**Background**

Telecom cabinets and small data rooms need standby power when the mains fails. Their batteries stand on 19-inch shelves, close together, and can be reached only from the aisle. We need a 12 V front-terminal AGM battery: a sealed lead-acid block whose acid is held in absorbent mat. Four in series make a 48 V string, which floats on a rectifier for years.

**Goals**

- Each block gives 150 W for ten hours, or 80 A for one hour.
- It needs no topping up.
- Surplus gas leaves by itself before a cell reaches 25 kPa, and can be piped away. A flame outside must not reach the cells.
- An installer connects it from the front. A spanner laid across the two bolts must not short them.
- Two people can draw it forward and carry it with their own 6 mm lifting ropes.

**Constraints**

- Four blocks stand side by side between rack posts 450 mm apart, throughout their life.
- The shelf allows 620 mm of depth and 320 mm of height for each block, all features included.
- Mass: 52 kg at most.
- Cable lugs are held by M6 bolts that enter up to 11 mm. They are tightened to 8 N m, and 10 N m must not turn a terminal.
- The site's vent tube has a 4.8 mm bore and is 7.9 mm outside.
- Room temperature is -10 to 35 °C.
- Volume: 50,000 blocks a year.
- The maker is a plastics moulder with a small-parts foundry. The foundry cannot pour lead, and the works cannot handle glass-fibre mat. Battery pastes are bought ready mixed. Report anything that these limits keep from working.

The designer's answer:

## What the shelf and the load ask

Four blocks in 450 mm leave 112.5 mm each. I take 102 mm, because the long sides bulge with age: moulded 110 mm wide, four aged blocks would take 466 mm. The block is 551 mm long and 293.5 mm high.

150 W at 12 V is 12.5 A, or 125 Ah over ten hours. I size the pastes for 13.2 A (158 W, 132 Ah) and the conductors for 95 A. The container must hold 20 kPa of gas, on top of the push of the squeezed mats.

## Bringing both poles to the front

| Choice | Taken | Alternative, and why it loses |
|---|---|---|
| Six cells | Two wide, three long: the chain runs back along one row and returns along the other | Six in one row: the last cell lies about 450 mm behind the first, so one pole needs a bar of that length |
| Link between cells | Weld through the partition | Over the partition: the link climbs 18 mm from strap to rim and cuts the lid's epoxy joint |
| Draft of the moulded cells | A wedge on each side of the plates | No wedges: over 230 mm of plate the cell widens by 4.0 mm, or 0.4 mm a gap, and the mat's squeeze falls from 25% at the foot to 8% at the top |
| Venting | One gallery over all six valves, with two outlets | An outlet for each cell: six tubes and six flame arrestors |

## Eleven plates, evenly squeezed

Each cell has five positive plates between six negatives, all 166 x 230 mm. Positives are 2.45 mm thick and negatives 1.5 mm. With the wedges in, the stack is 39.4 mm thick and the plates stand 1.81 mm apart. Two 1.2 mm plies of mat fill each gap, squeezed by 25%. The mat is folded under each positive and overhangs its sides by 4.5 mm. The negatives stand on 2 mm feet, level with the fold.

A cell holds about 1.52 kg of dry positive paste. At an estimated 11.5 g an Ah, that is 132 Ah.

## The metal problem

The grids and straps are zinc, because the foundry cannot pour lead. Zinc dissolves in sulphuric acid, which also wets the pastes, so a block with these castings can be assembled and measured only without paste and acid, and cannot be put into service. Service needs lead-calcium grids and lead-tin straps from a lead foundry. The mat is felt for a similar reason; its resistance to acid and its passage of oxygen are unproven.

## 95 A through a plastic wall

A strap 5 mm thick joins each row of lugs. Between cells, its 20 mm wide tab meets the next cell's tab in a 10 mm hole. The weld carries 95 / 78.5 = 1.2 A/mm² and closes the hole. The tabs end about 1 mm below the ceilings of their recesses in the lid, so the lid seats on the container and not on the plates.

## A terminal that takes 10 N m

Each post is cast round a brass insert with 13 mm of M6 thread. The insert's knurled head sits in epoxy, and twelve epoxy keys pass the torque to the lid: 10 N m at 12.6 mm is 66 N a key, or about 14 MPa on the ABS. This relieves the post, though the knurled shank still passes some torque to it. Below the epoxy, an O-ring squeezed by 20% seals the post.

A wall between the terminals rises 22 mm above their faces. A lug, washer and M6 head take about 9 mm, and a bolt just entered stands 11 mm higher, at 9 + 11 = 20 mm. So a spanner cannot lie across both bolts, tight or not; a wall of 11.5 mm would guard only tightened ones. The wall makes the block 293.5 mm high.

## Gas out, flame and air kept out

A rubber cap is stretched by 4.5% over each filling neck. With rubber of about 2.5 MPa modulus it lifts at 2.5 x 0.045 x 0.8 / 7.9 = 0.011 MPa, or 11 kPa. I estimate 4.5 to 19 kPa over the tolerances. Stops on the top cover, 0.5 mm above the caps, keep them on.

The gas passes a porous disc and leaves by a 5 mm nipple, which grips the 4.8 mm tube. The nipples sit in notches, so nothing stands out from the deck. The rope holes are closed tubes through the deck, 8 mm at the mouth and 7.2 mm in the middle.

## Pieces, materials and processes

| Piece | Material | Process, and what it asks of the shape |
|---|---|---|
| Container | ABS | Injection moulded on six cores, with side slides; 0.5° draft. Weld holes drilled, the one in the long partition broached |
| Lid | ABS | Injection moulded, with slides for the side holes |
| Top cover | ABS | Injection moulded, with a slide for each nipple; rims heat-staked over the discs |
| Grids | Zinc | Cast in a two-part die; parted at mid-thickness, tapered both ways |
| Straps | Zinc | Cast on the lugs; drafted along the pull |
| Separators, two plies | Felt | Cut from the roll and folded |
| Shims | Polypropylene | Extruded and calendered to a taper, sawn to length |
| Terminal inserts | Brass, tinned | Turned, knurled, tapped |
| Valve caps | EPDM | Compression moulded; parted away from the sealing bore |

Bought: both pastes, 18 x 2.5 mm O-rings, potting epoxy, 16 x 3 mm porous polyethylene discs and, packed loose with each block, a rubber cap for a 5 mm nipple, which isn't in the model yet. At 50,000 blocks a year, dedicated moulds and dies are justified.

## Order of assembly

With zinc castings, leave out the paste, the acid and the first charge.

1. Paste the grids, fold the mat round the positives and stack the plates.
2. Cast the straps on the lugs, and round the two inserts.
3. Add the shims, lower the groups into the container and weld the tabs.
4. Bond the lid, push the O-rings down the posts and pour the epoxy.
5. Fill with acid through the necks and give the first charge.
6. Fit the valve caps, stake the discs into the top cover and bond it on.

## Check against the brief

| Target | Verdict |
|---|---|
| 150 W for ten hours; 80 A for one hour | Missed with zinc castings. The pastes are sized for 158 W, and for an estimated 84 A for one hour; both are to be tested with lead castings |
| No topping up | Missed with zinc; the felt is to be tested |
| Years on float | Missed with zinc; for lead grids, corrosion and growth are still to be worked out and tested |
| Gas released below 25 kPa | To be tested; estimate 4.5 to 19 kPa |
| Vent tube fits | Met for size: 5 mm nipple, 9 mm wide notch. Both outlets are open; the loose rubber cap, once added, closes one, so that all gas can be piped away from the other |
| Flame kept out | To be tested |
| Connected from the front | Met: both terminals lie 19.5 mm behind the front face |
| No short by a spanner | Met: the wall rises 22 mm, and a bolt just entered stands at 20 mm. This holds for stacks of lug, washer and head under 11 mm |
| Carried by 6 mm ropes | Met for size, 7.2 mm at the narrowest; the lift is to be tested |
| Four blocks in 450 mm, for life | To be tested; 4 x 102 = 408 mm as moulded, and an estimated 444 mm when aged and under gas. See below |
| 620 mm deep, 320 mm high | Met: 551 and 293.5 mm |
| 52 kg | Met: rated 41.4 kg with lead castings and acid |
| M6, 11 mm entry | Met: 13 mm of thread |
| 10 N m | To be tested; 14 MPa on the keys |
| -10 to 35 °C | Missed in the cold, by estimate: at 0.6% a kelvin below 20 °C, 132 Ah fall to 108 Ah at -10 °C, against 125 Ah; at 1% a kelvin, 84 A for one hour fall to 59 A, against 80 A. The cells need more plate and acid, or the buyer must say what load is due in the cold |
| 50,000 blocks a year | To be tested; it takes 3.3 million grid castings a year |

The long sides are the main mechanical weakness. I estimate that they bulge 2.0 mm each at rest, 2.8 mm at 12 kPa and 4.3 mm after years of creep. At mid-height the moulded width is 99.8 mm, so four blocks take 415 mm at rest, 422 mm under gas and 434 mm when aged. Gas at 19 kPa adds 0.8 x 19 / 12 = 1.3 mm to the aged bulge, so four blocks then take 4 x (99.8 + 2 x 5.6) = 444 mm, which leaves 6 mm between the posts. Moulded 110 mm wide, they would take 466 mm when aged, and jam. The creep behind these figures must be tested.

The narrow container costs plate room. Each cell has 21.3 mm of plates, where a 110 mm container would hold 25.3 mm, and so about 132 Ah in place of 157 Ah, against the 125 Ah needed. With 95 A as the one-hour rate of 150 Ah, that gives 84 A for the hour, against 80 A. Both margins are thinner than the estimate behind them, so both loads must be tested. Creep also lowers the mean squeeze of the mat to an estimated 16%, and to 7% at a panel's middle. That is below the 8% that rules out cells without wedges, so it stays open: the long sides must be made stiffer, or the mat thicker.

Acid is tight as well: about 1.06 litres a cell, of which 132 Ah use 78%. What is left is about 13% strong and freezes above -10 °C, so the cells need more acid.

design.py (build123d, millimetres) builds the pieces and their assembly, and ends with product, the parts list, where each made piece names the folder of its shop programs. Its other words: bodies: what moves as one, the first standing still; joins: how the copies of a body hold; order: each copy with the way it comes from, and how far; set: formed after fitting; yearly: how many are made in a year; spec: the ratings, loads, sizes and flows of such a product; tools: tool points with their payload.

FILE: design.py
"""Front-terminal AGM battery, 12 V, 132 Ah: six cells, two wide and three long."""
from functools import cache
from math import radians, tan
from build123d import *

# Container
LENGTH, WIDTH, CORNER_R = 551, 102, 4  # the width leaves room for the long sides to bulge with age
SEAM_Z, BAND_Z, BAND_STEP = 254.5, 42.5, 0.3
FOOT_H, FOOT_INSET, FOOT_R = 4, 1.2, 2.5
DRAFT = 0.5
SLOPE = tan(radians(DRAFT))
FIELD_Y, FIELD_LOW, FIELD_HIGH, FIELD_DEPTH = 265, 45.5, 249, 0.6
RIBS, RIB_Z, RIB_PITCH, RIB_W, RIB_R = 24, 51, 8, 4, 1.5
PANEL_Y, PANEL_GAP, PANEL_MARGIN = 109, 9, 3.5
TEETH, TOOTH_PITCH, TOOTH_W, TOOTH_H = 43, 12, 2, 10
DASH_OFFSET, DASH_W, DASH_R, TOP_DASH_H = 3, 2, 0.7, 8
WALL, SIDE_WALL = 4, 5.5  # floor and ends; the long sides over their ribs, which bear the gas and the squeeze of the mats
PARTITION, CELL_R, FLOOR_R, RIM_Z = 1.6, 1, 0.8, 265  # at the rim; the partitions thicken downward
PITCH_X, PITCH_Y = (WIDTH - 2 * SIDE_WALL + PARTITION) / 2, (LENGTH - 2 * WALL + PARTITION) / 3
CELL_W, CELL_L = PITCH_X - PARTITION, PITCH_Y - PARTITION
ROOT_T, ROOT_W, ROOT_STEP = 2.7, 1.8, 0.1  # the cross walls stay this thin where they meet the long walls, so that no lump forms
WELD_D, WELD_Z = 10, 253.5  # holes for the welds between cells

# Lid
SHOULDER_Z, DECK_Z, EDGE_R, LID_DRAFT = 268, 285.5, 1, 1
SKIRT, GLUE_GAP, LIP, LIP_H, LIP_R = 1.8, 0.6, 2, 5, 2  # grooves for the epoxy
LIP_LEAD, SKIRT_LEAD, TONGUE_LEAD = 1.2, 0.8, 0.6  # chamfers that lead a bowed wall into its groove
DECK_W, DECK_FRONT, DECK_REAR, DECK_R = 88, -233, 250, 16
TAIL_Y, TAIL_STEP = 212, 0.5
DECK_L, DECK_Y = DECK_REAR - DECK_FRONT, (DECK_REAR + DECK_FRONT) / 2
DECK_WALL, DECK_RIM, WEB, TUNNEL_WALL = 4, 2.3, 2.5, 1.6
ROPE_YS, ROPE_Z, ROPE_D = (-197, 166), 274, 8
PIVOT_Y, PIVOT_Z, PIVOT_D = -216, 278.5, 4
PIVOT_DEPTH, PIVOT_BACK = 3.5, 2  # blind: a pad inside the deck keeps the gas in
NOTCH_Y, NOTCH_W, NOTCH_Z, NOTCH_DEPTH = 140.5, 9, 276.5, 7
NOTCH_X = DECK_W / 2 - NOTCH_DEPTH  # notches, nipple and holes repeat on the right side
FENCE_T, FENCE_H, FENCE_END, FENCE_CHAMFER, STAY_Y, STAY_W = 2.8, 25.5, -273, 9, -253.5, 8  # higher than a bolt just entered
MARK_X, MARK_Y, MARK_D, MARK_DEPTH = 43.5, -267, 11, 0.6
SIGN_L, SIGN_W = 7, 1.5  # plus and minus
TERMINAL_X, TERMINAL_Y, TERMINAL_Z, PAD_D, PAD_Z = 24, -256, 271.5, 31, 270
WELL_D, WELL_Z, GLAND_D, GLAND_Z, CUP_D, CUP_Z = 24, 253, 22, 250, 28.5, 248
POST_HOLE, POST_LEAD_IN = 20.5, 25  # a funnel that centres the post as the lid goes on
KEYS, KEY_D, KEY_W, KEY_Z, POOL_D, POOL_DEPTH = 12, 27, 3, 266.5, 27.5, 0.5
VALVE_X, VALVE_PITCH, NECK_D, NECK_BORE, NECK_Z = 24, 112, 16, 12, 278
NOSE_H, NOSE_TAPER = 3.5, 10  # a neck's tip is clear of the cap's stiff crown, so that only the thin skirt seals

# Top cover, valves and flame arrestors
NIPPLE_D, NIPPLE_BORE, NIPPLE_Z, NIPPLE_X = 5, 3, 282, 43.5  # for a push-on vent tube of 3/16 x 5/16 inch
COVER_T, COVER_GAP, DUCT_GAP, STOP_D, STOP_BORE = 2.5, 0.3, 0.2, 8, 5
COVER_Z = DECK_Z - COVER_T
CAP_BORE, CAP_WALL, CAP_H, CAP_TOP, CAP_LIFT = 15.2, 0.8, 8, 1.5, 0.5  # 50 Shore A; stretched 4.5 %, it opens at about 10 kPa
DISC_X, DISC_D, DISC_T, DISC_Z, DISC_GRIP = 22, 16, 3, 276, 0.1  # pressed in, so that no gas passes round the rim
SEAT_D, CHAMBER_D, CHAMBER_Z, STAKE_T, STAKE_RIM = 19, 14, 283.8, 0.9, 1.7

# Plate group of one cell
PLATES, PLATE_W, PLATE_H, POSITIVE_T, NEGATIVE_T = 11, 166, 230, 2.45, 1.5
FRAME, COLUMNS, ROWS, GRID_DRAFT = 3.5, 8, 14, 20
POSITIVE_WIRE, NEGATIVE_WIRE = (2.2, 1.65), (1.8, 1.05)  # width and thickness
LUG_Y, LUG_W, LUG_H = 73, 14, 9.5
STILT_Y, STILT_W, STILT_H = 60, 14, 2  # the feet of the negatives are as high as the squeezed fold under the positives
MAT_T, MAT_SIDE, MAT_TOP = 1.2, 4.5, 4  # free thickness of each of two plies, which the stack squeezes by a quarter, and overhangs
FOLD_RS, FOLD_DROP = (0.975, 0.975 + MAT_T), 1.175  # inner radius of each ply's fold; the plate's edge below their centre
PLATE_Z, SHIM_Z = WALL + STILT_H, WALL + FLOOR_R  # the groups stand on the floor
SHIM_EDGE, SHIM_L, SHIM_H = 0.4, 173, 237  # shut in between the cell's corners, its floor and the straps
SHIM_SECTION = [(0, 0), (SHIM_EDGE, 0), (SHIM_EDGE + SHIM_H * SLOPE, SHIM_H), (0, SHIM_H)]
STACK = CELL_W - 2 * ((RIM_Z - SHIM_Z) * SLOPE + SHIM_EDGE)  # plates and squeezed mats, between the parallel faces of two shims
STRAP_Z, STRAP_T, STRAP_COVER, STRAP_W, STRAP_DRAFT = 242, 5, 2.1, 24, 2  # cover: the lead beyond the outer lugs
STRAP_L = STACK + 2 * STRAP_COVER
TAB_W, TAB_T, TAB_H, TAB_R, TAB_PLAY, DENT_D, DENT_DEPTH = 20, 5.5, 19, 8, 0.4, 8, 1.6
TAB_ROOM = 1  # between a tab and the lid, for the scatter in the heights of group and container
POST_D, POST_Z, POST_DRAFT, RING_CORD = 18, 266, 1, 2.5
MAZE_GROOVES, MAZE_Z, MAZE_PITCH, MAZE_R = 3, 255.5, 4, 1.2  # grooves round the post, in the potting, against creeping acid

# Terminal: M6 x 1 female thread (ISO 261) for the bolt of a cable lug or link
FACE_D, FACE_CHAMFER, THREAD_D = 16, 0.5, 6
SHANK_D, INSERT_L, THREAD_L, TAP_DRILL, BORE_L = 11, 24, 13, 5, 16
GROOVE_D, GROOVE_W, GROOVE_Z, ROOT_R = 9, 3, -17.5, 0.4

UP, DOWN = (Align.CENTER, Align.CENTER, Align.MIN), (Align.CENTER, Align.CENTER, Align.MAX)
POSITIVE, NEGATIVE = -1, 1  # the end of a cell, along its y, at which each pole's lugs stand
THICKNESS = {POSITIVE: POSITIVE_T, NEGATIVE: NEGATIVE_T}
WIRE = {POSITIVE: POSITIVE_WIRE, NEGATIVE: NEGATIVE_WIRE}
SIDES, FACES = (-1, 1), (Rot(0, 0, 0), Rot(0, 180, 0))
TERMINALS = [(side * TERMINAL_X, TERMINAL_Y) for side in SIDES]
VALVES = [(side * VALVE_X, k * VALVE_PITCH) for side in SIDES for k in (-1, 0, 1)]
DISCS = [(side * DISC_X, -NOTCH_Y) for side in SIDES]
NOTCHES = [(side * (NOTCH_X + (NOTCH_DEPTH - WEB) / 2), end * NOTCH_Y) for side in SIDES for end in SIDES]
CROSSINGS = [(0, end * PITCH_Y / 2) for end in SIDES]
WELDS = [((side * PITCH_X / 2, y, WELD_Z), (0, 1, 0)) for side in SIDES for _, y in CROSSINGS]
WELDS += [((0, PITCH_Y + LUG_Y, WELD_Z), (1, 0, 0))]
# The cells in series: back along the left row, then forward along the right one
CELLS = [Rot(0, 0, turn) * Pos(-PITCH_X / 2, k * PITCH_Y) for turn in (0, 180) for k in (-1, 0, 1)]


def above(z, x=0, y=0):
    return Plane((x, y, z), x_dir=(1, 0, 0), z_dir=(0, 0, 1))


def below(z, x=0, y=0):
    return Plane((x, y, z), x_dir=(1, 0, 0), z_dir=(0, 0, -1))


def outward(side, x, y, z, lean=0):
    """A plane that faces the left or right side, with its y upward."""
    return Plane((side * x, y, z), x_dir=(0, side, 0), z_dir=(side, 0, tan(radians(lean))))


def drafted(size, drop):
    """What a size across the container or a cell comes to so far further down."""
    return size - 2 * drop * SLOPE


def block(plane, width, length, height, radius=0, draft=DRAFT):
    """A block that stands on the plane and narrows by its draft."""
    with BuildPart() as part:
        with BuildSketch():
            Rectangle(width, length)
        extrude(amount=height, taper=draft)
        if radius:
            fillet(part.edges().sort_by(Axis.Z)[4:8], radius)
    return plane.location * part.part


def boss(plane, diameter, height, draft=LID_DRAFT):
    """A round boss or core pin that stands on the plane and narrows by its draft."""
    with BuildPart() as part:
        Cone(diameter / 2, diameter / 2 - height * tan(radians(draft)), height, align=UP)
    return plane.location * part.part


def arch(width, height, turn=0):
    """A drafted outline with a rounded top, standing on the x axis."""
    with BuildSketch() as outline:
        Trapezoid(width, height, 90 - LID_DRAFT, align=UP[1:])
        fillet(outline.vertices().group_by(Axis.Y)[-1], 0.45 * width)
    return Rot(0, 0, turn) * outline.sketch


def side_relief():
    """The sunk field of a long side, less its ribs, and the row of dashes at each end."""
    def edge(z):
        return FIELD_Y - (FIELD_HIGH - z) * SLOPE
    levels = range(RIB_Z, RIB_Z + RIBS * RIB_PITCH, RIB_PITCH)
    start = PANEL_Y + PANEL_GAP
    with BuildSketch() as relief:
        Polygon((0, FIELD_LOW), (edge(FIELD_LOW), FIELD_LOW), (FIELD_Y, FIELD_HIGH), (0, FIELD_HIGH), align=None)
        for z in levels:
            with Locations((start, z)):
                RectangleRounded(edge(z) - PANEL_MARGIN - start, RIB_W, RIB_R, align=(Align.MIN, Align.CENTER), mode=Mode.SUBTRACT)
        with Locations([(edge(z) + DASH_OFFSET, z) for z in levels]):
            RectangleRounded(DASH_W, RIB_W, DASH_R)
        with Locations((FIELD_Y + DASH_OFFSET, FIELD_HIGH - TOP_DASH_H / 2)):
            RectangleRounded(DASH_W, TOP_DASH_H, DASH_R)
        mirror(about=Plane.YZ)
        with Locations([(0, z) for z in levels]):
            RectangleRounded(2 * PANEL_Y, RIB_W, RIB_R, mode=Mode.SUBTRACT)
        with Locations((0, FIELD_HIGH)), GridLocations(TOOTH_PITCH, 0, TEETH, 1):
            RectangleRounded(TOOTH_W, 2 * TOOTH_H, DASH_R, mode=Mode.SUBTRACT)
    return relief.sketch


def root_groove(side):
    """Runs up a cross wall in a cell's corner, and fades out where that wall has thinned to its root"""
    top = RIM_Z - (ROOT_T - PARTITION) / 2 / SLOPE + WALL
    low, high = (drafted(CELL_W, RIM_Z - z) / 2 - ROOT_STEP for z in (WALL, top))
    with BuildPart() as groove:
        with BuildSketch(Plane.XZ):
            Polygon((low - ROOT_W, WALL), (low, WALL), (high, top), (low - ROOT_W, top), align=None)
        extrude(amount=WALL / 2, both=True)
        fillet(groove.edges().sort_by(Axis.Z)[4:8], FLOOR_R)
    return Rot(0, 0, 90 - 90 * side) * groove.part


def make_container(punched=True):
    band_w, band_l = drafted(WIDTH, SEAM_Z - BAND_Z) - 2 * BAND_STEP, drafted(LENGTH, SEAM_Z - BAND_Z)
    foot_w, foot_l = (drafted(size, BAND_Z - FOOT_H) - 2 * FOOT_INSET for size in (band_w, band_l))
    inset = SKIRT + GLUE_GAP
    with BuildPart() as cell:
        add(block(below(RIM_Z), CELL_W, CELL_L, RIM_Z - WALL, CELL_R))
        fillet(cell.edges().group_by(Axis.Z)[0], FLOOR_R)
    with BuildPart() as relief:
        add(side_relief())
        extrude(amount=2 * FIELD_DEPTH)
    with BuildPart() as container:
        add(block(below(FOOT_H), foot_w, foot_l, FOOT_H, CORNER_R))
        fillet(container.edges().group_by(Axis.Z)[0], FOOT_R)
        add(block(below(BAND_Z), band_w, band_l, BAND_Z - FOOT_H, CORNER_R))
        add(block(below(SEAM_Z), WIDTH, LENGTH, SEAM_Z - BAND_Z, CORNER_R))
        add(block(above(SEAM_Z), WIDTH - 2 * inset, LENGTH - 2 * inset, RIM_Z - SEAM_Z, CORNER_R - inset))  # tongue
        chamfer(container.edges().group_by(Axis.Z)[-1], TONGUE_LEAD)
        with Locations(CELLS):
            add(cell.part, mode=Mode.SUBTRACT)
        with Locations([(side * PITCH_X / 2, y + end * (ROOT_T + WALL) / 2) for _, y in CROSSINGS for side in SIDES for end in SIDES]):
            add([root_groove(side) for side in SIDES], mode=Mode.SUBTRACT)
        if punched:
            with Locations([Plane(at, z_dir=way) for at, way in WELDS]):
                Cylinder(WELD_D / 2, WELD_D, mode=Mode.SUBTRACT)
        with Locations([outward(side, drafted(WIDTH, SEAM_Z) / 2 - FIELD_DEPTH, 0, 0, -DRAFT) for side in SIDES]):  # right side alike
            add(relief.part, mode=Mode.SUBTRACT)
    return container.part


@cache
def deck():
    """The outside of the raised deck, with its four notches; lid and top cover share it."""
    with BuildPart() as tail:
        add(block(above(SHOULDER_Z, y=TAIL_Y), DECK_W - 2 * TAIL_STEP, 2 * (DECK_REAR - TAIL_Y), DECK_Z - SHOULDER_Z, DECK_R, LID_DRAFT))
        fillet(tail.edges().group_by(Axis.Z)[-1], EDGE_R)
        split(bisect_by=Plane.XZ.offset(-TAIL_Y), keep=Keep.BOTTOM)
    with BuildPart() as part:
        add(block(above(SHOULDER_Z, y=DECK_Y), DECK_W, DECK_L, DECK_Z - SHOULDER_Z, DECK_R, LID_DRAFT))
        with BuildSketch(*[outward(side, NOTCH_X, end * NOTCH_Y, DECK_Z + 1, LID_DRAFT) for side in SIDES for end in SIDES]):
            add(arch(NOTCH_W, DECK_Z + 1 - NOTCH_Z, 180))
        extrude(amount=2 * NOTCH_DEPTH, mode=Mode.SUBTRACT)
        top_and_sides = part.faces().sort_by(SortBy.AREA)[-4:]
        fillet([edge for edge in top_and_sides.edges() if edge.bounding_box().min.Z > ROPE_Z], EDGE_R)
        split(bisect_by=Plane.XZ.offset(-TAIL_Y), keep=Keep.TOP)
        add(tail.part)
    return part.part


def ducts(gap=0):
    """The two gas ducts under the top cover, from the flame arrestors to the notches"""
    with BuildPart() as part:
        with BuildSketch(*[outward(side, DISC_X, -NOTCH_Y, NIPPLE_Z) for side in SIDES]):
            Circle(NIPPLE_D / 2 + gap)
            Rectangle(NIPPLE_D + 2 * gap, NIPPLE_D / 2 + gap, align=UP[1:])
        extrude(amount=NOTCH_X - DISC_X + gap)
    return part.part


def side_pins(side):
    """The rope holes and the hole for a terminal cover's pin, as the slide of one side forms them."""
    pins = [boss(outward(-side, -DECK_W / 2, y, ROPE_Z), ROPE_D, DECK_W / 2, DRAFT) for y in ROPE_YS]
    return pins + [boss(outward(-side, -DECK_W / 2, PIVOT_Y, PIVOT_Z), PIVOT_D, PIVOT_DEPTH)]


def well():
    """The room for the potting: a funnel that leads the O-ring in, with sunk keys against the bolt's torque"""
    with BuildPart() as part:
        with Locations((0, 0, WELL_Z)):
            Cone(GLAND_D / 2, WELL_D / 2, PAD_Z - WELL_Z, align=UP)
        add(boss(below(PAD_Z), POOL_D, POOL_DEPTH))
        with PolarLocations(0, KEYS // 2, angular_range=180):
            add(block(below(PAD_Z), KEY_D, KEY_W, PAD_Z - KEY_Z, 0, LID_DRAFT))
    return part.part


def make_lid():
    with BuildPart() as gallery:  # the hollow of the deck
        add(block(below(COVER_Z, y=DECK_Y), DECK_W - 2 * DECK_WALL, DECK_L - 2 * DECK_WALL, COVER_Z - SHOULDER_Z, DECK_R - DECK_WALL, LID_DRAFT))
        with Locations(NOTCHES):
            add(block(above(SHOULDER_Z), NOTCH_DEPTH + WEB, NOTCH_W + 2 * WEB, COVER_Z - SHOULDER_Z, WEB, LID_DRAFT), mode=Mode.SUBTRACT)
        with Locations([(side * (DECK_W / 2 - PIVOT_DEPTH), PIVOT_Y) for side in SIDES]):
            add(block(above(SHOULDER_Z), 2 * PIVOT_BACK, PIVOT_D + 2 * PIVOT_BACK, COVER_Z - SHOULDER_Z, 1, DRAFT), mode=Mode.SUBTRACT)
        with BuildSketch(*[outward(1, -DECK_W / 2, y, SHOULDER_Z) for y in ROPE_YS]):
            add(arch(ROPE_D + 2 * TUNNEL_WALL, ROPE_Z - SHOULDER_Z + ROPE_D / 2 + WEB))
            Trapezoid(WEB, COVER_Z - SHOULDER_Z, 90 - LID_DRAFT, align=UP[1:])
        extrude(amount=DECK_W, mode=Mode.SUBTRACT)
        add(block(below(DECK_Z, y=DECK_Y), DECK_W - 2 * DECK_RIM, DECK_L - 2 * DECK_RIM, COVER_T, DECK_R - DECK_RIM, LID_DRAFT))
    with BuildPart() as lip:  # plugs into a cell and leaves a groove for each wall
        lip_w, lip_l = CELL_W - 2 * GLUE_GAP, CELL_L - 2 * GLUE_GAP
        add(block(below(RIM_Z), lip_w, lip_l, LIP_H, LIP_R, LID_DRAFT))
        chamfer(lip.edges().group_by(Axis.Z)[0], LIP_LEAD)
        add(block(above(RIM_Z - LIP_H), lip_w - 2 * LIP, lip_l - 2 * LIP, LIP_H, CELL_R, LID_DRAFT), mode=Mode.SUBTRACT)
    with BuildPart() as fence:  # keeps a spanner from bridging the terminals
        add(block(above(SHOULDER_Z, y=(FENCE_END + DECK_FRONT + 2) / 2), FENCE_T, DECK_FRONT + 2 - FENCE_END, FENCE_H, 0, LID_DRAFT))
        chamfer(fence.edges().group_by(Axis.Z)[-1].sort_by(Axis.Y)[0], FENCE_CHAMFER)
        add(block(above(SHOULDER_Z, y=STAY_Y), STAY_W, FENCE_T, FENCE_H, 0, LID_DRAFT))
    with BuildPart() as lid:
        add(block(above(SEAM_Z), WIDTH, LENGTH, SHOULDER_Z - SEAM_Z, CORNER_R))
        fillet(lid.edges().group_by(Axis.Z)[-1], EDGE_R)
        add(block(above(SEAM_Z), WIDTH - 2 * SKIRT, LENGTH - 2 * SKIRT, RIM_Z - SEAM_Z, CORNER_R - SKIRT), mode=Mode.SUBTRACT)
        chamfer(lid.faces().sort_by(Axis.Z)[0].inner_wires()[0].edges(), SKIRT_LEAD)
        with Locations(CELLS):
            add(lip.part)
        with Locations([at[:2] for at, _ in WELDS]):  # room for the welded tabs
            add(boss(above(RIM_Z - LIP_H), TAB_W, STRAP_Z + TAB_H + TAB_ROOM - (RIM_Z - LIP_H)), mode=Mode.SUBTRACT)
        add([deck(), fence.part])
        add([gallery.part, ducts(DUCT_GAP), *side_pins(-1), *side_pins(1)], mode=Mode.SUBTRACT)
        with Locations(NOTCHES):  # cored out from below
            add(block(above(RIM_Z), NOTCH_DEPTH - WEB, NOTCH_W, NOTCH_Z - WEB - RIM_Z, 1, LID_DRAFT), mode=Mode.SUBTRACT)
        with Locations(VALVES):  # filling necks, which seat the valve caps
            seat_h = NECK_Z - NOSE_H - SHOULDER_Z
            add(boss(above(SHOULDER_Z), NECK_D, seat_h, DRAFT))
            add(boss(above(SHOULDER_Z + seat_h), drafted(NECK_D, seat_h), NOSE_H, NOSE_TAPER))
            add(boss(above(RIM_Z), NECK_BORE, NECK_Z - RIM_Z), mode=Mode.SUBTRACT)
        with Locations(TERMINALS):
            add([boss(above(SHOULDER_Z), PAD_D, PAD_Z - SHOULDER_Z), boss(below(RIM_Z), CUP_D, RIM_Z - CUP_Z)])
            add([well(), boss(below(WELL_Z), GLAND_D, WELL_Z - GLAND_Z, DRAFT)], mode=Mode.SUBTRACT)
            add(boss(above(CUP_Z), POST_HOLE, GLAND_Z - CUP_Z, POST_LEAD_IN), mode=Mode.SUBTRACT)
        with Locations([(side * MARK_X, MARK_Y) for side in SIDES]):  # seats of the polarity marks
            add(boss(below(SHOULDER_Z), MARK_D, MARK_DEPTH), mode=Mode.SUBTRACT)
        with Locations(Pos(-MARK_X, MARK_Y), Pos(-MARK_X, MARK_Y) * Rot(0, 0, 90), Pos(MARK_X, MARK_Y)):  # plus on the left, minus on the right
            add(block(above(SHOULDER_Z - MARK_DEPTH), SIGN_L, SIGN_W, MARK_DEPTH, 0, LID_DRAFT))
    return lid.part


def gas_pin(side):
    """The bore of a gas nipple."""
    return boss(outward(-side, -NIPPLE_X, -NOTCH_Y, NIPPLE_Z), NIPPLE_BORE, NIPPLE_X - DISC_X - CHAMBER_D / 2 + 1, DRAFT)

def make_top_cover(staked=True):
    """Lies flush in the deck and closes the gas gallery."""
    inset, stop_z = DECK_RIM + COVER_GAP, NECK_Z + CAP_TOP + CAP_LIFT
    seat_z = DISC_Z - (STAKE_T if staked else STAKE_RIM)
    with BuildPart() as cover:
        add(block(above(COVER_Z, y=DECK_Y), DECK_W - 2 * inset, DECK_L - 2 * inset, COVER_T, DECK_R - inset, LID_DRAFT))
        add(deck(), mode=Mode.INTERSECT)
        add(ducts())
        with Locations([outward(side, DISC_X, -NOTCH_Y, NIPPLE_Z) for side in SIDES]):
            Cylinder(NIPPLE_D / 2, NIPPLE_X - DISC_X, align=UP)
        with Locations(VALVES):  # stops that keep the valve caps on
            add(boss(below(COVER_Z), STOP_D, COVER_Z - stop_z))
            add(boss(above(stop_z), STOP_BORE, COVER_Z - stop_z), mode=Mode.SUBTRACT)
        with Locations(DISCS):  # seats of the flame arrestors; a hot tool turns each rim in over its disc
            add(boss(below(COVER_Z), SEAT_D, COVER_Z - seat_z))
            add(boss(above(seat_z), CHAMBER_D, CHAMBER_Z - seat_z), mode=Mode.SUBTRACT)
            mouth = DISC_Z if staked else seat_z
            add(boss(above(mouth), DISC_D - DISC_GRIP + 2 * (DISC_Z + DISC_T - mouth) * SLOPE, DISC_Z + DISC_T - mouth, DRAFT), mode=Mode.SUBTRACT)
        add([gas_pin(side) for side in SIDES], mode=Mode.SUBTRACT)
    return cover.part

def make_valve_cap():
    """Drawn free: it is stretched over its neck, and gas lifts its skirt"""
    with BuildPart() as cap:
        with Locations((0, 0, CAP_TOP)):
            Cylinder(CAP_BORE / 2 + CAP_WALL, CAP_H, align=DOWN)
        fillet(cap.edges().sort_by(Axis.Z)[-1], CAP_WALL)
        Cylinder(CAP_BORE / 2, CAP_H, align=DOWN, mode=Mode.SUBTRACT)
        chamfer(cap.edges().group_by(Axis.Z)[0].sort_by(SortBy.RADIUS)[0], CAP_WALL / 3)
    return cap.part


def make_flame_arrestor():
    with BuildPart() as disc:
        Cylinder(DISC_D / 2, DISC_T, align=UP)
    return disc.part


@cache
def lug(pole):
    """Stands on a grid's top bar, near one corner."""
    with BuildPart() as part:
        add(block(above(0, LUG_Y, PLATE_H + (LUG_H - FRAME / 2) / 2), LUG_W, LUG_H + FRAME / 2, THICKNESS[pole] / 2, 0, GRID_DRAFT))
        mirror(about=Plane.XY)
    return part.part


@cache
def make_grid(pole):
    """A frame with a lug, and thinner wires in its middle plane; each window has a waist that locks the paste in"""
    half, (wire_w, wire_t) = THICKNESS[pole] / 2, WIRE[pole]
    field_w, field_h = PLATE_W - 2 * FRAME, PLATE_H - 2 * FRAME
    step_w, step_h = (field_w + wire_w) / COLUMNS, (field_h + wire_w) / ROWS
    flare = 2 * half * tan(radians(GRID_DRAFT))
    face = below(half, y=PLATE_H / 2)
    with BuildPart() as grid:
        add(block(above(0, y=PLATE_H / 2), PLATE_W, PLATE_H, half, 0, GRID_DRAFT))
        if pole == NEGATIVE:
            with GridLocations(2 * STILT_Y, 0, 2, 1):
                add(block(above(0), STILT_W, 2 * STILT_H, wire_t / 2, 0, STRAP_DRAFT))
        add(block(face, field_w + flare, field_h + flare, half - wire_t / 2, 0, GRID_DRAFT), mode=Mode.SUBTRACT)
        with GridLocations(step_w, step_h, COLUMNS, ROWS):
            add(block(face, step_w - wire_w + flare, step_h - wire_w + flare, half, 0, GRID_DRAFT), mode=Mode.SUBTRACT)
        mirror(about=Plane.XY)
        add(lug(pole))
    return grid.part


def make_paste(pole):
    """The active material of one face: it covers the wires, and knits with that of the other face in the windows"""
    with BuildPart() as paste:
        with Locations((0, PLATE_H / 2)):
            Box(PLATE_W - FRAME, PLATE_H - FRAME, THICKNESS[pole] / 2, align=UP)
        add(make_grid(pole), mode=Mode.SUBTRACT)
    return paste.part


def make_separator(fold_r):
    """One ply of mat, folded under a positive plate and drawn free. The acid fills its pores and has no shape of its own"""
    with BuildPart() as mat:
        with BuildSketch(Plane.YZ):
            for radius, mode in ((fold_r + MAT_T, Mode.ADD), (fold_r, Mode.SUBTRACT)):
                Circle(radius, mode=mode)
                Rectangle(PLATE_H + MAT_TOP - FOLD_DROP, 2 * radius, align=(Align.MIN, Align.CENTER), mode=mode)
        extrude(amount=PLATE_W / 2 + MAT_SIDE, both=True)
    return mat.part


def make_shim():
    """A wedge that fills the draft of a cell's wall, so that the plates stand parallel and the mats are squeezed evenly"""
    with BuildPart() as shim:
        with BuildSketch(Plane.XZ):
            Polygon(*SHIM_SECTION, align=None)
        extrude(amount=SHIM_L / 2, both=True)
    return shim.part


def plate_places(pole):
    """Where a pole's plates stand in a cell."""
    middle, pitch = PLATES // 2, (STACK - NEGATIVE_T) / (PLATES - 1)
    steps = range(-middle + (pole == POSITIVE), middle + 1, 2)
    return [Plane((k * pitch, 0, PLATE_Z), x_dir=(0, pole, 0), z_dir=(pole, 0, 0)).location for k in steps]


def lugs(pole):
    """The row of lugs that a strap is cast on."""
    return [place * lug(pole) for place in plate_places(pole)]


def post_place(pole):
    """Where the terminal's face lies over a front cell."""
    return Pos(PITCH_X / 2 - TERMINAL_X, -pole * (TERMINAL_Y + PITCH_Y), TERMINAL_Z)


def tab(welded):
    """Stands at the origin and faces +y. Welding presses it to the wall and half way through the hole."""
    with BuildPart() as part:
        add(block(above(0, y=-TAB_T / 2), TAB_W, TAB_T, TAB_H, 0, POST_DRAFT))
        fillet(part.edges().group_by(Axis.Z)[-1].filter_by(Axis.Y), TAB_R)
        if welded:
            with Locations(Plane((0, -TAB_T, WELD_Z - STRAP_Z), z_dir=(0, 1, 0))):
                Cone(DENT_D / 2 + 0.5, DENT_D / 2 - 0.5, DENT_DEPTH, align=UP, mode=Mode.SUBTRACT)
            Box(TAB_W, 2 * TAB_PLAY, STRAP_T, align=UP, mode=Mode.SUBTRACT)  # its foot stays where it was cast
    return (Rot(-(DRAFT + POST_DRAFT), 0, 0) if welded else Pos(0, -TAB_PLAY)) * part.part


def post():
    """Smooth under the O-ring, and grooved above it."""
    with BuildPart() as part:
        add(boss(above(STRAP_Z), POST_D + 2 * (GLAND_Z - STRAP_Z) * tan(radians(POST_DRAFT)), POST_Z - STRAP_Z, POST_DRAFT))
        with Locations([(0, 0, MAZE_Z + k * MAZE_PITCH) for k in range(MAZE_GROOVES)]):
            Torus(POST_D / 2, MAZE_R, mode=Mode.SUBTRACT)
    return part.part


def make_strap(pole, kind, welded=True):
    """Joins a pole's lugs, and leads to a cross wall ("wall"), the long wall ("turn") or a terminal ("post")"""
    with BuildPart() as strap:
        add(block(above(STRAP_Z, y=pole * LUG_Y), STRAP_L, STRAP_W, STRAP_T, 1, STRAP_DRAFT))
        if kind == "post":
            x, y, _ = post_place(pole).position
            add(Pos(x, y) * post())
            add(post_place(pole) * make_terminal_insert(drilled=False), mode=Mode.SUBTRACT)
        else:
            pitch, place = (PITCH_Y, Rot(0, 0, 90 - 90 * pole)) if kind == "wall" else (PITCH_X, Pos(0, pole * LUG_Y) * Rot(0, 0, -90))
            with Locations(place):
                add(Pos(0, drafted(pitch - PARTITION, RIM_Z - STRAP_Z) / 2, STRAP_Z) * tab(welded))
                if welded:  # the metal that fills half of the hole
                    with Locations(Plane((0, pitch / 2, WELD_Z), z_dir=(0, -1, 0))):
                        Cylinder(WELD_D / 2, PARTITION, align=UP)
        with Locations((0, 0, STRAP_Z)):
            Box(WIDTH, LENGTH, 1, align=DOWN, mode=Mode.SUBTRACT)
        add(lugs(pole), mode=Mode.SUBTRACT)
    return strap.part


def make_terminal_insert(drilled=True):
    """Knurled on the shank, in the post, and on the head, in the potting, against the bolt's torque; grooved against its pull."""
    with BuildPart() as insert:
        Cylinder(FACE_D / 2, TERMINAL_Z - POST_Z, align=DOWN)
        Cylinder(SHANK_D / 2, INSERT_L, align=DOWN)
        chamfer([insert.edges().sort_by(Axis.Z)[k] for k in (0, -1)], FACE_CHAMFER)
        fillet(insert.edges().filter_by_position(Axis.Z, POST_Z - TERMINAL_Z, POST_Z - TERMINAL_Z).sort_by(SortBy.RADIUS)[0], ROOT_R)
        with BuildSketch(above(GROOVE_Z)):
            Circle(SHANK_D / 2)
            Circle(GROOVE_D / 2, mode=Mode.SUBTRACT)
        extrude(amount=-GROOVE_W, mode=Mode.SUBTRACT)
        if drilled:
            Hole(TAP_DRILL / 2, BORE_L)
            CounterSinkHole(THREAD_D / 2, THREAD_D / 2 + FACE_CHAMFER, THREAD_L, 90)
    return insert.part


def make_post_ring():
    with BuildPart() as ring:
        Torus((POST_D + RING_CORD) / 2, RING_CORD / 2)
    return ring.part


def make_potting():
    """Epoxy that fills the well above the O-ring, flush with the pad."""
    with BuildPart() as potting:
        add(well())
        add(post(), mode=Mode.SUBTRACT)
        with Locations((0, 0, POST_Z)):
            Cylinder(FACE_D / 2, PAD_Z - POST_Z, align=UP, mode=Mode.SUBTRACT)
    return potting.part


if __name__ == "__main__":
    positives, negatives = ([cell * place for cell in CELLS for place in plate_places(pole)] for pole in (POSITIVE, NEGATIVE))
    positive_paste, negative_paste, shim = make_paste(POSITIVE), make_paste(NEGATIVE), make_shim()
    inner_ply, outer_ply = (make_separator(radius) for radius in FOLD_RS)
    positive_strap, negative_strap = make_strap(POSITIVE, "wall"), make_strap(NEGATIVE, "wall")
    insert, ring, potting, cap, arrestor = make_terminal_insert(), make_post_ring(), make_potting(), make_valve_cap(), make_flame_arrestor()
    assembly = Compound(children=[
        Location() * make_container(),  # Container-1
        *[place * make_grid(POSITIVE) for place in positives],  # Positive grid
        *[place * face * positive_paste for place in positives for face in FACES],  # Positive paste
        *[place * Pos(0, FOLD_DROP) * inner_ply for place in positives],  # Separator
        *[place * Pos(0, FOLD_DROP) * outer_ply for place in positives],  # Outer separator
        *[place * make_grid(NEGATIVE) for place in negatives],  # Negative grid
        *[place * face * negative_paste for place in negatives for face in FACES],  # Negative paste
        *[cell * Rot(0, 0, turn) * Pos(STACK / 2, 0, SHIM_Z) * shim for cell in CELLS for turn in (180, 0)],  # Shim
        *[CELLS[n] * positive_strap for n in (1, 2, 4, 5)],  # Positive strap
        *[CELLS[n] * negative_strap for n in (0, 1, 3, 4)],  # Negative strap
        CELLS[3] * make_strap(POSITIVE, "turn"),  # Positive rear strap-1
        CELLS[2] * make_strap(NEGATIVE, "turn"),  # Negative rear strap-1
        CELLS[0] * make_strap(POSITIVE, "post"),  # Positive post strap-1
        CELLS[5] * make_strap(NEGATIVE, "post"),  # Negative post strap-1
        *[Pos(x, y, TERMINAL_Z) * insert for x, y in TERMINALS],  # Terminal insert
        Location() * make_lid(),  # Lid-1
        *[Pos(x, y, GLAND_Z + RING_CORD / 2) * ring for x, y in TERMINALS],  # Post ring
        *[Pos(x, y) * potting for x, y in TERMINALS],  # Potting
        *[Pos(x, y, NECK_Z) * cap for x, y in VALVES],  # Valve cap
        *[Pos(x, y, DISC_Z) * arrestor for x, y in DISCS],  # Flame arrestor
        Location() * make_top_cover(),  # Top cover-1
    ])

# The positive and negative strap of each cell in CELLS; each negative one is welded to the next cell's positive one
STRAPS = [("Positive post strap-1", "Negative strap-1"), ("Positive strap-1", "Negative strap-2"), ("Positive strap-2", "Negative rear strap-1"),
          ("Positive rear strap-1", "Negative strap-3"), ("Positive strap-3", "Negative strap-4"), ("Positive strap-4", "Negative post strap-1")]
POSTS = [STRAPS[0][0], STRAPS[-1][1]]
TOP, BOTTOM = [0, 0, 1], [0, 0, -1]


def copies(name, count):
    return [f"{name}-{n + 1}" for n in range(count)]


joins, order = [], [{"put": ["Container-1"]}]
for cell, straps in enumerate(STRAPS):
    steps, row = [], 1 if cell < 3 else -1
    for k in range(PLATES):
        pole, count, strap = ("Positive", PLATES // 2, straps[0]) if k % 2 else ("Negative", PLATES // 2 + 1, straps[1])
        n = cell * count + k // 2 + 1
        grid, pastes = f"{pole} grid-{n}", [f"{pole} paste-{2 * n - 1}", f"{pole} paste-{2 * n}"]
        joins += [[strap, grid, "overmould"]]  # cast on the lug, which fuses with it
        joins += [[paste, grid, "glue"] for paste in pastes]  # no glue: the paste bonds to the grid as it cures
        face = (POSITIVE if k % 2 else NEGATIVE) * row
        plate = [{"put": [grid]}, *({"put": [paste], "from": [-side * face, 0, 0], "travel": 10} for paste, side in zip(pastes, SIDES))]  # spread in wet
        if k % 2:
            plate += [{"put": [f"{ply}-{n}"], "from": BOTTOM, "travel": PLATE_H + 20} for ply in ("Separator", "Outer separator")]
            joins += [[f"Separator-{n}", grid, "clamp"]]  # only folded on: the cell's walls squeeze the whole stack
        steps += [{"group": f"{pole} plate {n}", "steps": plate}, {"put": [f"@{pole} plate {n}"], "from": [row, 0, 0], "travel": 20}]
    steps += [{"put": [insert], "from": TOP, "travel": 40} for insert, strap in zip(copies("Terminal insert", 2), POSTS) if strap in straps]
    steps += [{"put": list(straps), "from": TOP, "travel": 50}]  # cast in place, round the lugs and the insert
    steps += [{"put": [f"Shim-{2 * cell + n}"], "from": [side * row, 0, 0], "travel": 20} for n, side in enumerate(SIDES, 1)]
    order += [{"group": f"cell {cell + 1}", "steps": steps}, {"put": [f"@cell {cell + 1}"], "from": TOP, "travel": RIM_Z}]
joins += [[ahead[1], behind[0], "weld"] for ahead, behind in zip(STRAPS, STRAPS[1:])]  # resistance welds through the partitions
for n, strap in enumerate(POSTS, 1):
    joins += [[strap, f"Terminal insert-{n}", "overmould"], [f"Potting-{n}", strap, "glue"], [f"Potting-{n}", "Lid-1", "glue"]]
    joins += [["Top cover-1", f"Flame arrestor-{n}", how] for how in ("press", "stake")]
joins += [[cap, "Lid-1", "press"] for cap in copies("Valve cap", 6)]  # stretched on; its skirt lifts to let gas out
joins += [["Lid-1", "Container-1", "glue"], ["Top cover-1", "Lid-1", "glue"]]  # epoxy in the grooves, in the rebate, on the webs and round notches and ducts
order += [
    {"put": ["Lid-1"], "from": TOP, "travel": 40},
    {"put": copies("Post ring", 2), "from": TOP, "travel": 20},
    {"put": copies("Potting", 2), "in_place": "poured"},
    # Here acid is filled in through the necks and the first charge forms the plates; the acid is no piece
    {"put": copies("Valve cap", 6), "from": TOP, "travel": 20},
    {"group": "cover", "steps": [{"put": ["Top cover-1"]}, {"put": copies("Flame arrestor", 2), "from": BOTTOM, "travel": 10}]},
    {"put": ["@cover"], "from": TOP, "travel": 20},
]

BLUE, LEAD = "#27446a plastic", "zinc"
product = {
    "name": "Front-terminal AGM battery 12 V 132 Ah",
    "yearly": 50000,
    "pieces": {
        "Container": {"folder": "container", "material": "ABS", "finish": "#d3d3cc plastic"},
        "Lid": {"folder": "lid", "material": "ABS", "finish": BLUE},
        "Top cover": {"folder": "top_cover", "material": "ABS", "finish": BLUE, "set": True},
        "Positive grid": {"folder": "positive_grid", "material": LEAD, "finish": "zinc"},
        "Negative grid": {"folder": "negative_grid", "material": LEAD, "finish": "zinc"},
        # Each cell has 1.52 kg of dry positive paste, 1.16 kg of negative and, with 6 % of the mats' pores left open for oxygen, 1.06 litres of acid; 132 Ah use 78 % of it
        "Positive paste": {"bought": "positive battery paste, lead dioxide, wet with sulphuric acid 1.34", "material": "lead dioxide paste", "finish": "#4a2f24 paint", "grams": 182},
        "Negative paste": {"bought": "negative battery paste, porous lead, wet with sulphuric acid 1.34", "material": "lead paste", "finish": "#70747a paint", "grams": 115},
        "Separator": {"folder": "separator", "material": "felt", "finish": "white felt"},
        "Outer separator": {"folder": "outer_separator", "material": "felt", "finish": "white felt"},
        "Shim": {"folder": "shim", "material": "PP", "finish": "white plastic"},
        "Positive strap": {"folder": "positive_strap", "material": LEAD, "finish": "zinc", "set": True},
        "Negative strap": {"folder": "negative_strap", "material": LEAD, "finish": "zinc", "set": True},
        "Positive rear strap": {"folder": "positive_rear_strap", "material": LEAD, "finish": "zinc", "set": True},
        "Negative rear strap": {"folder": "negative_rear_strap", "material": LEAD, "finish": "zinc", "set": True},
        "Positive post strap": {"folder": "positive_post_strap", "material": LEAD, "finish": "zinc"},
        "Negative post strap": {"folder": "negative_post_strap", "material": LEAD, "finish": "zinc"},
        "Terminal insert": {"folder": "terminal_insert", "material": "brass C360", "finish": "tin"},
        "Post ring": {"bought": f"ORING {POST_D}x{RING_CORD}", "material": "rubber EPDM"},
        "Potting": {"bought": "epoxy potting resin", "material": "epoxy resin", "finish": BLUE, "grams": 4.2},
        "Valve cap": {"folder": "valve_cap", "material": "rubber EPDM", "finish": "black rubber"},
        "Flame arrestor": {"bought": "porous sintered PE flame arrestor disc 16 x 3", "material": "HDPE", "finish": "white plastic", "grams": 0.4},
    },
    "bodies": {"battery": ["Container-1"]},
    "joins": joins,
    "spec": {
        "size": [WIDTH, LENGTH, SHOULDER_Z + FENCE_H],
        "grams": 41400,
        "volts": 12, "watts": 158, "run_hours": 10,  # what it gives out at the ten-hour rate
        "amps": {name: 95 for name in [*copies("Terminal insert", 2), *sum(STRAPS, ())]},  # what the conductors are sized for; the one-hour rate is about 84
        "mates": [[insert, "M6"] for insert in copies("Terminal insert", 2)],
        "swap": {"pull": [0, -1, 0], "grip": "Lid-1", "tools": True},  # by the installer's ropes through the deck's holes
        "loads": [{"in": "Container-1", "bar": 0.2}],  # the valves have opened by then
    },
    "order": order,
}
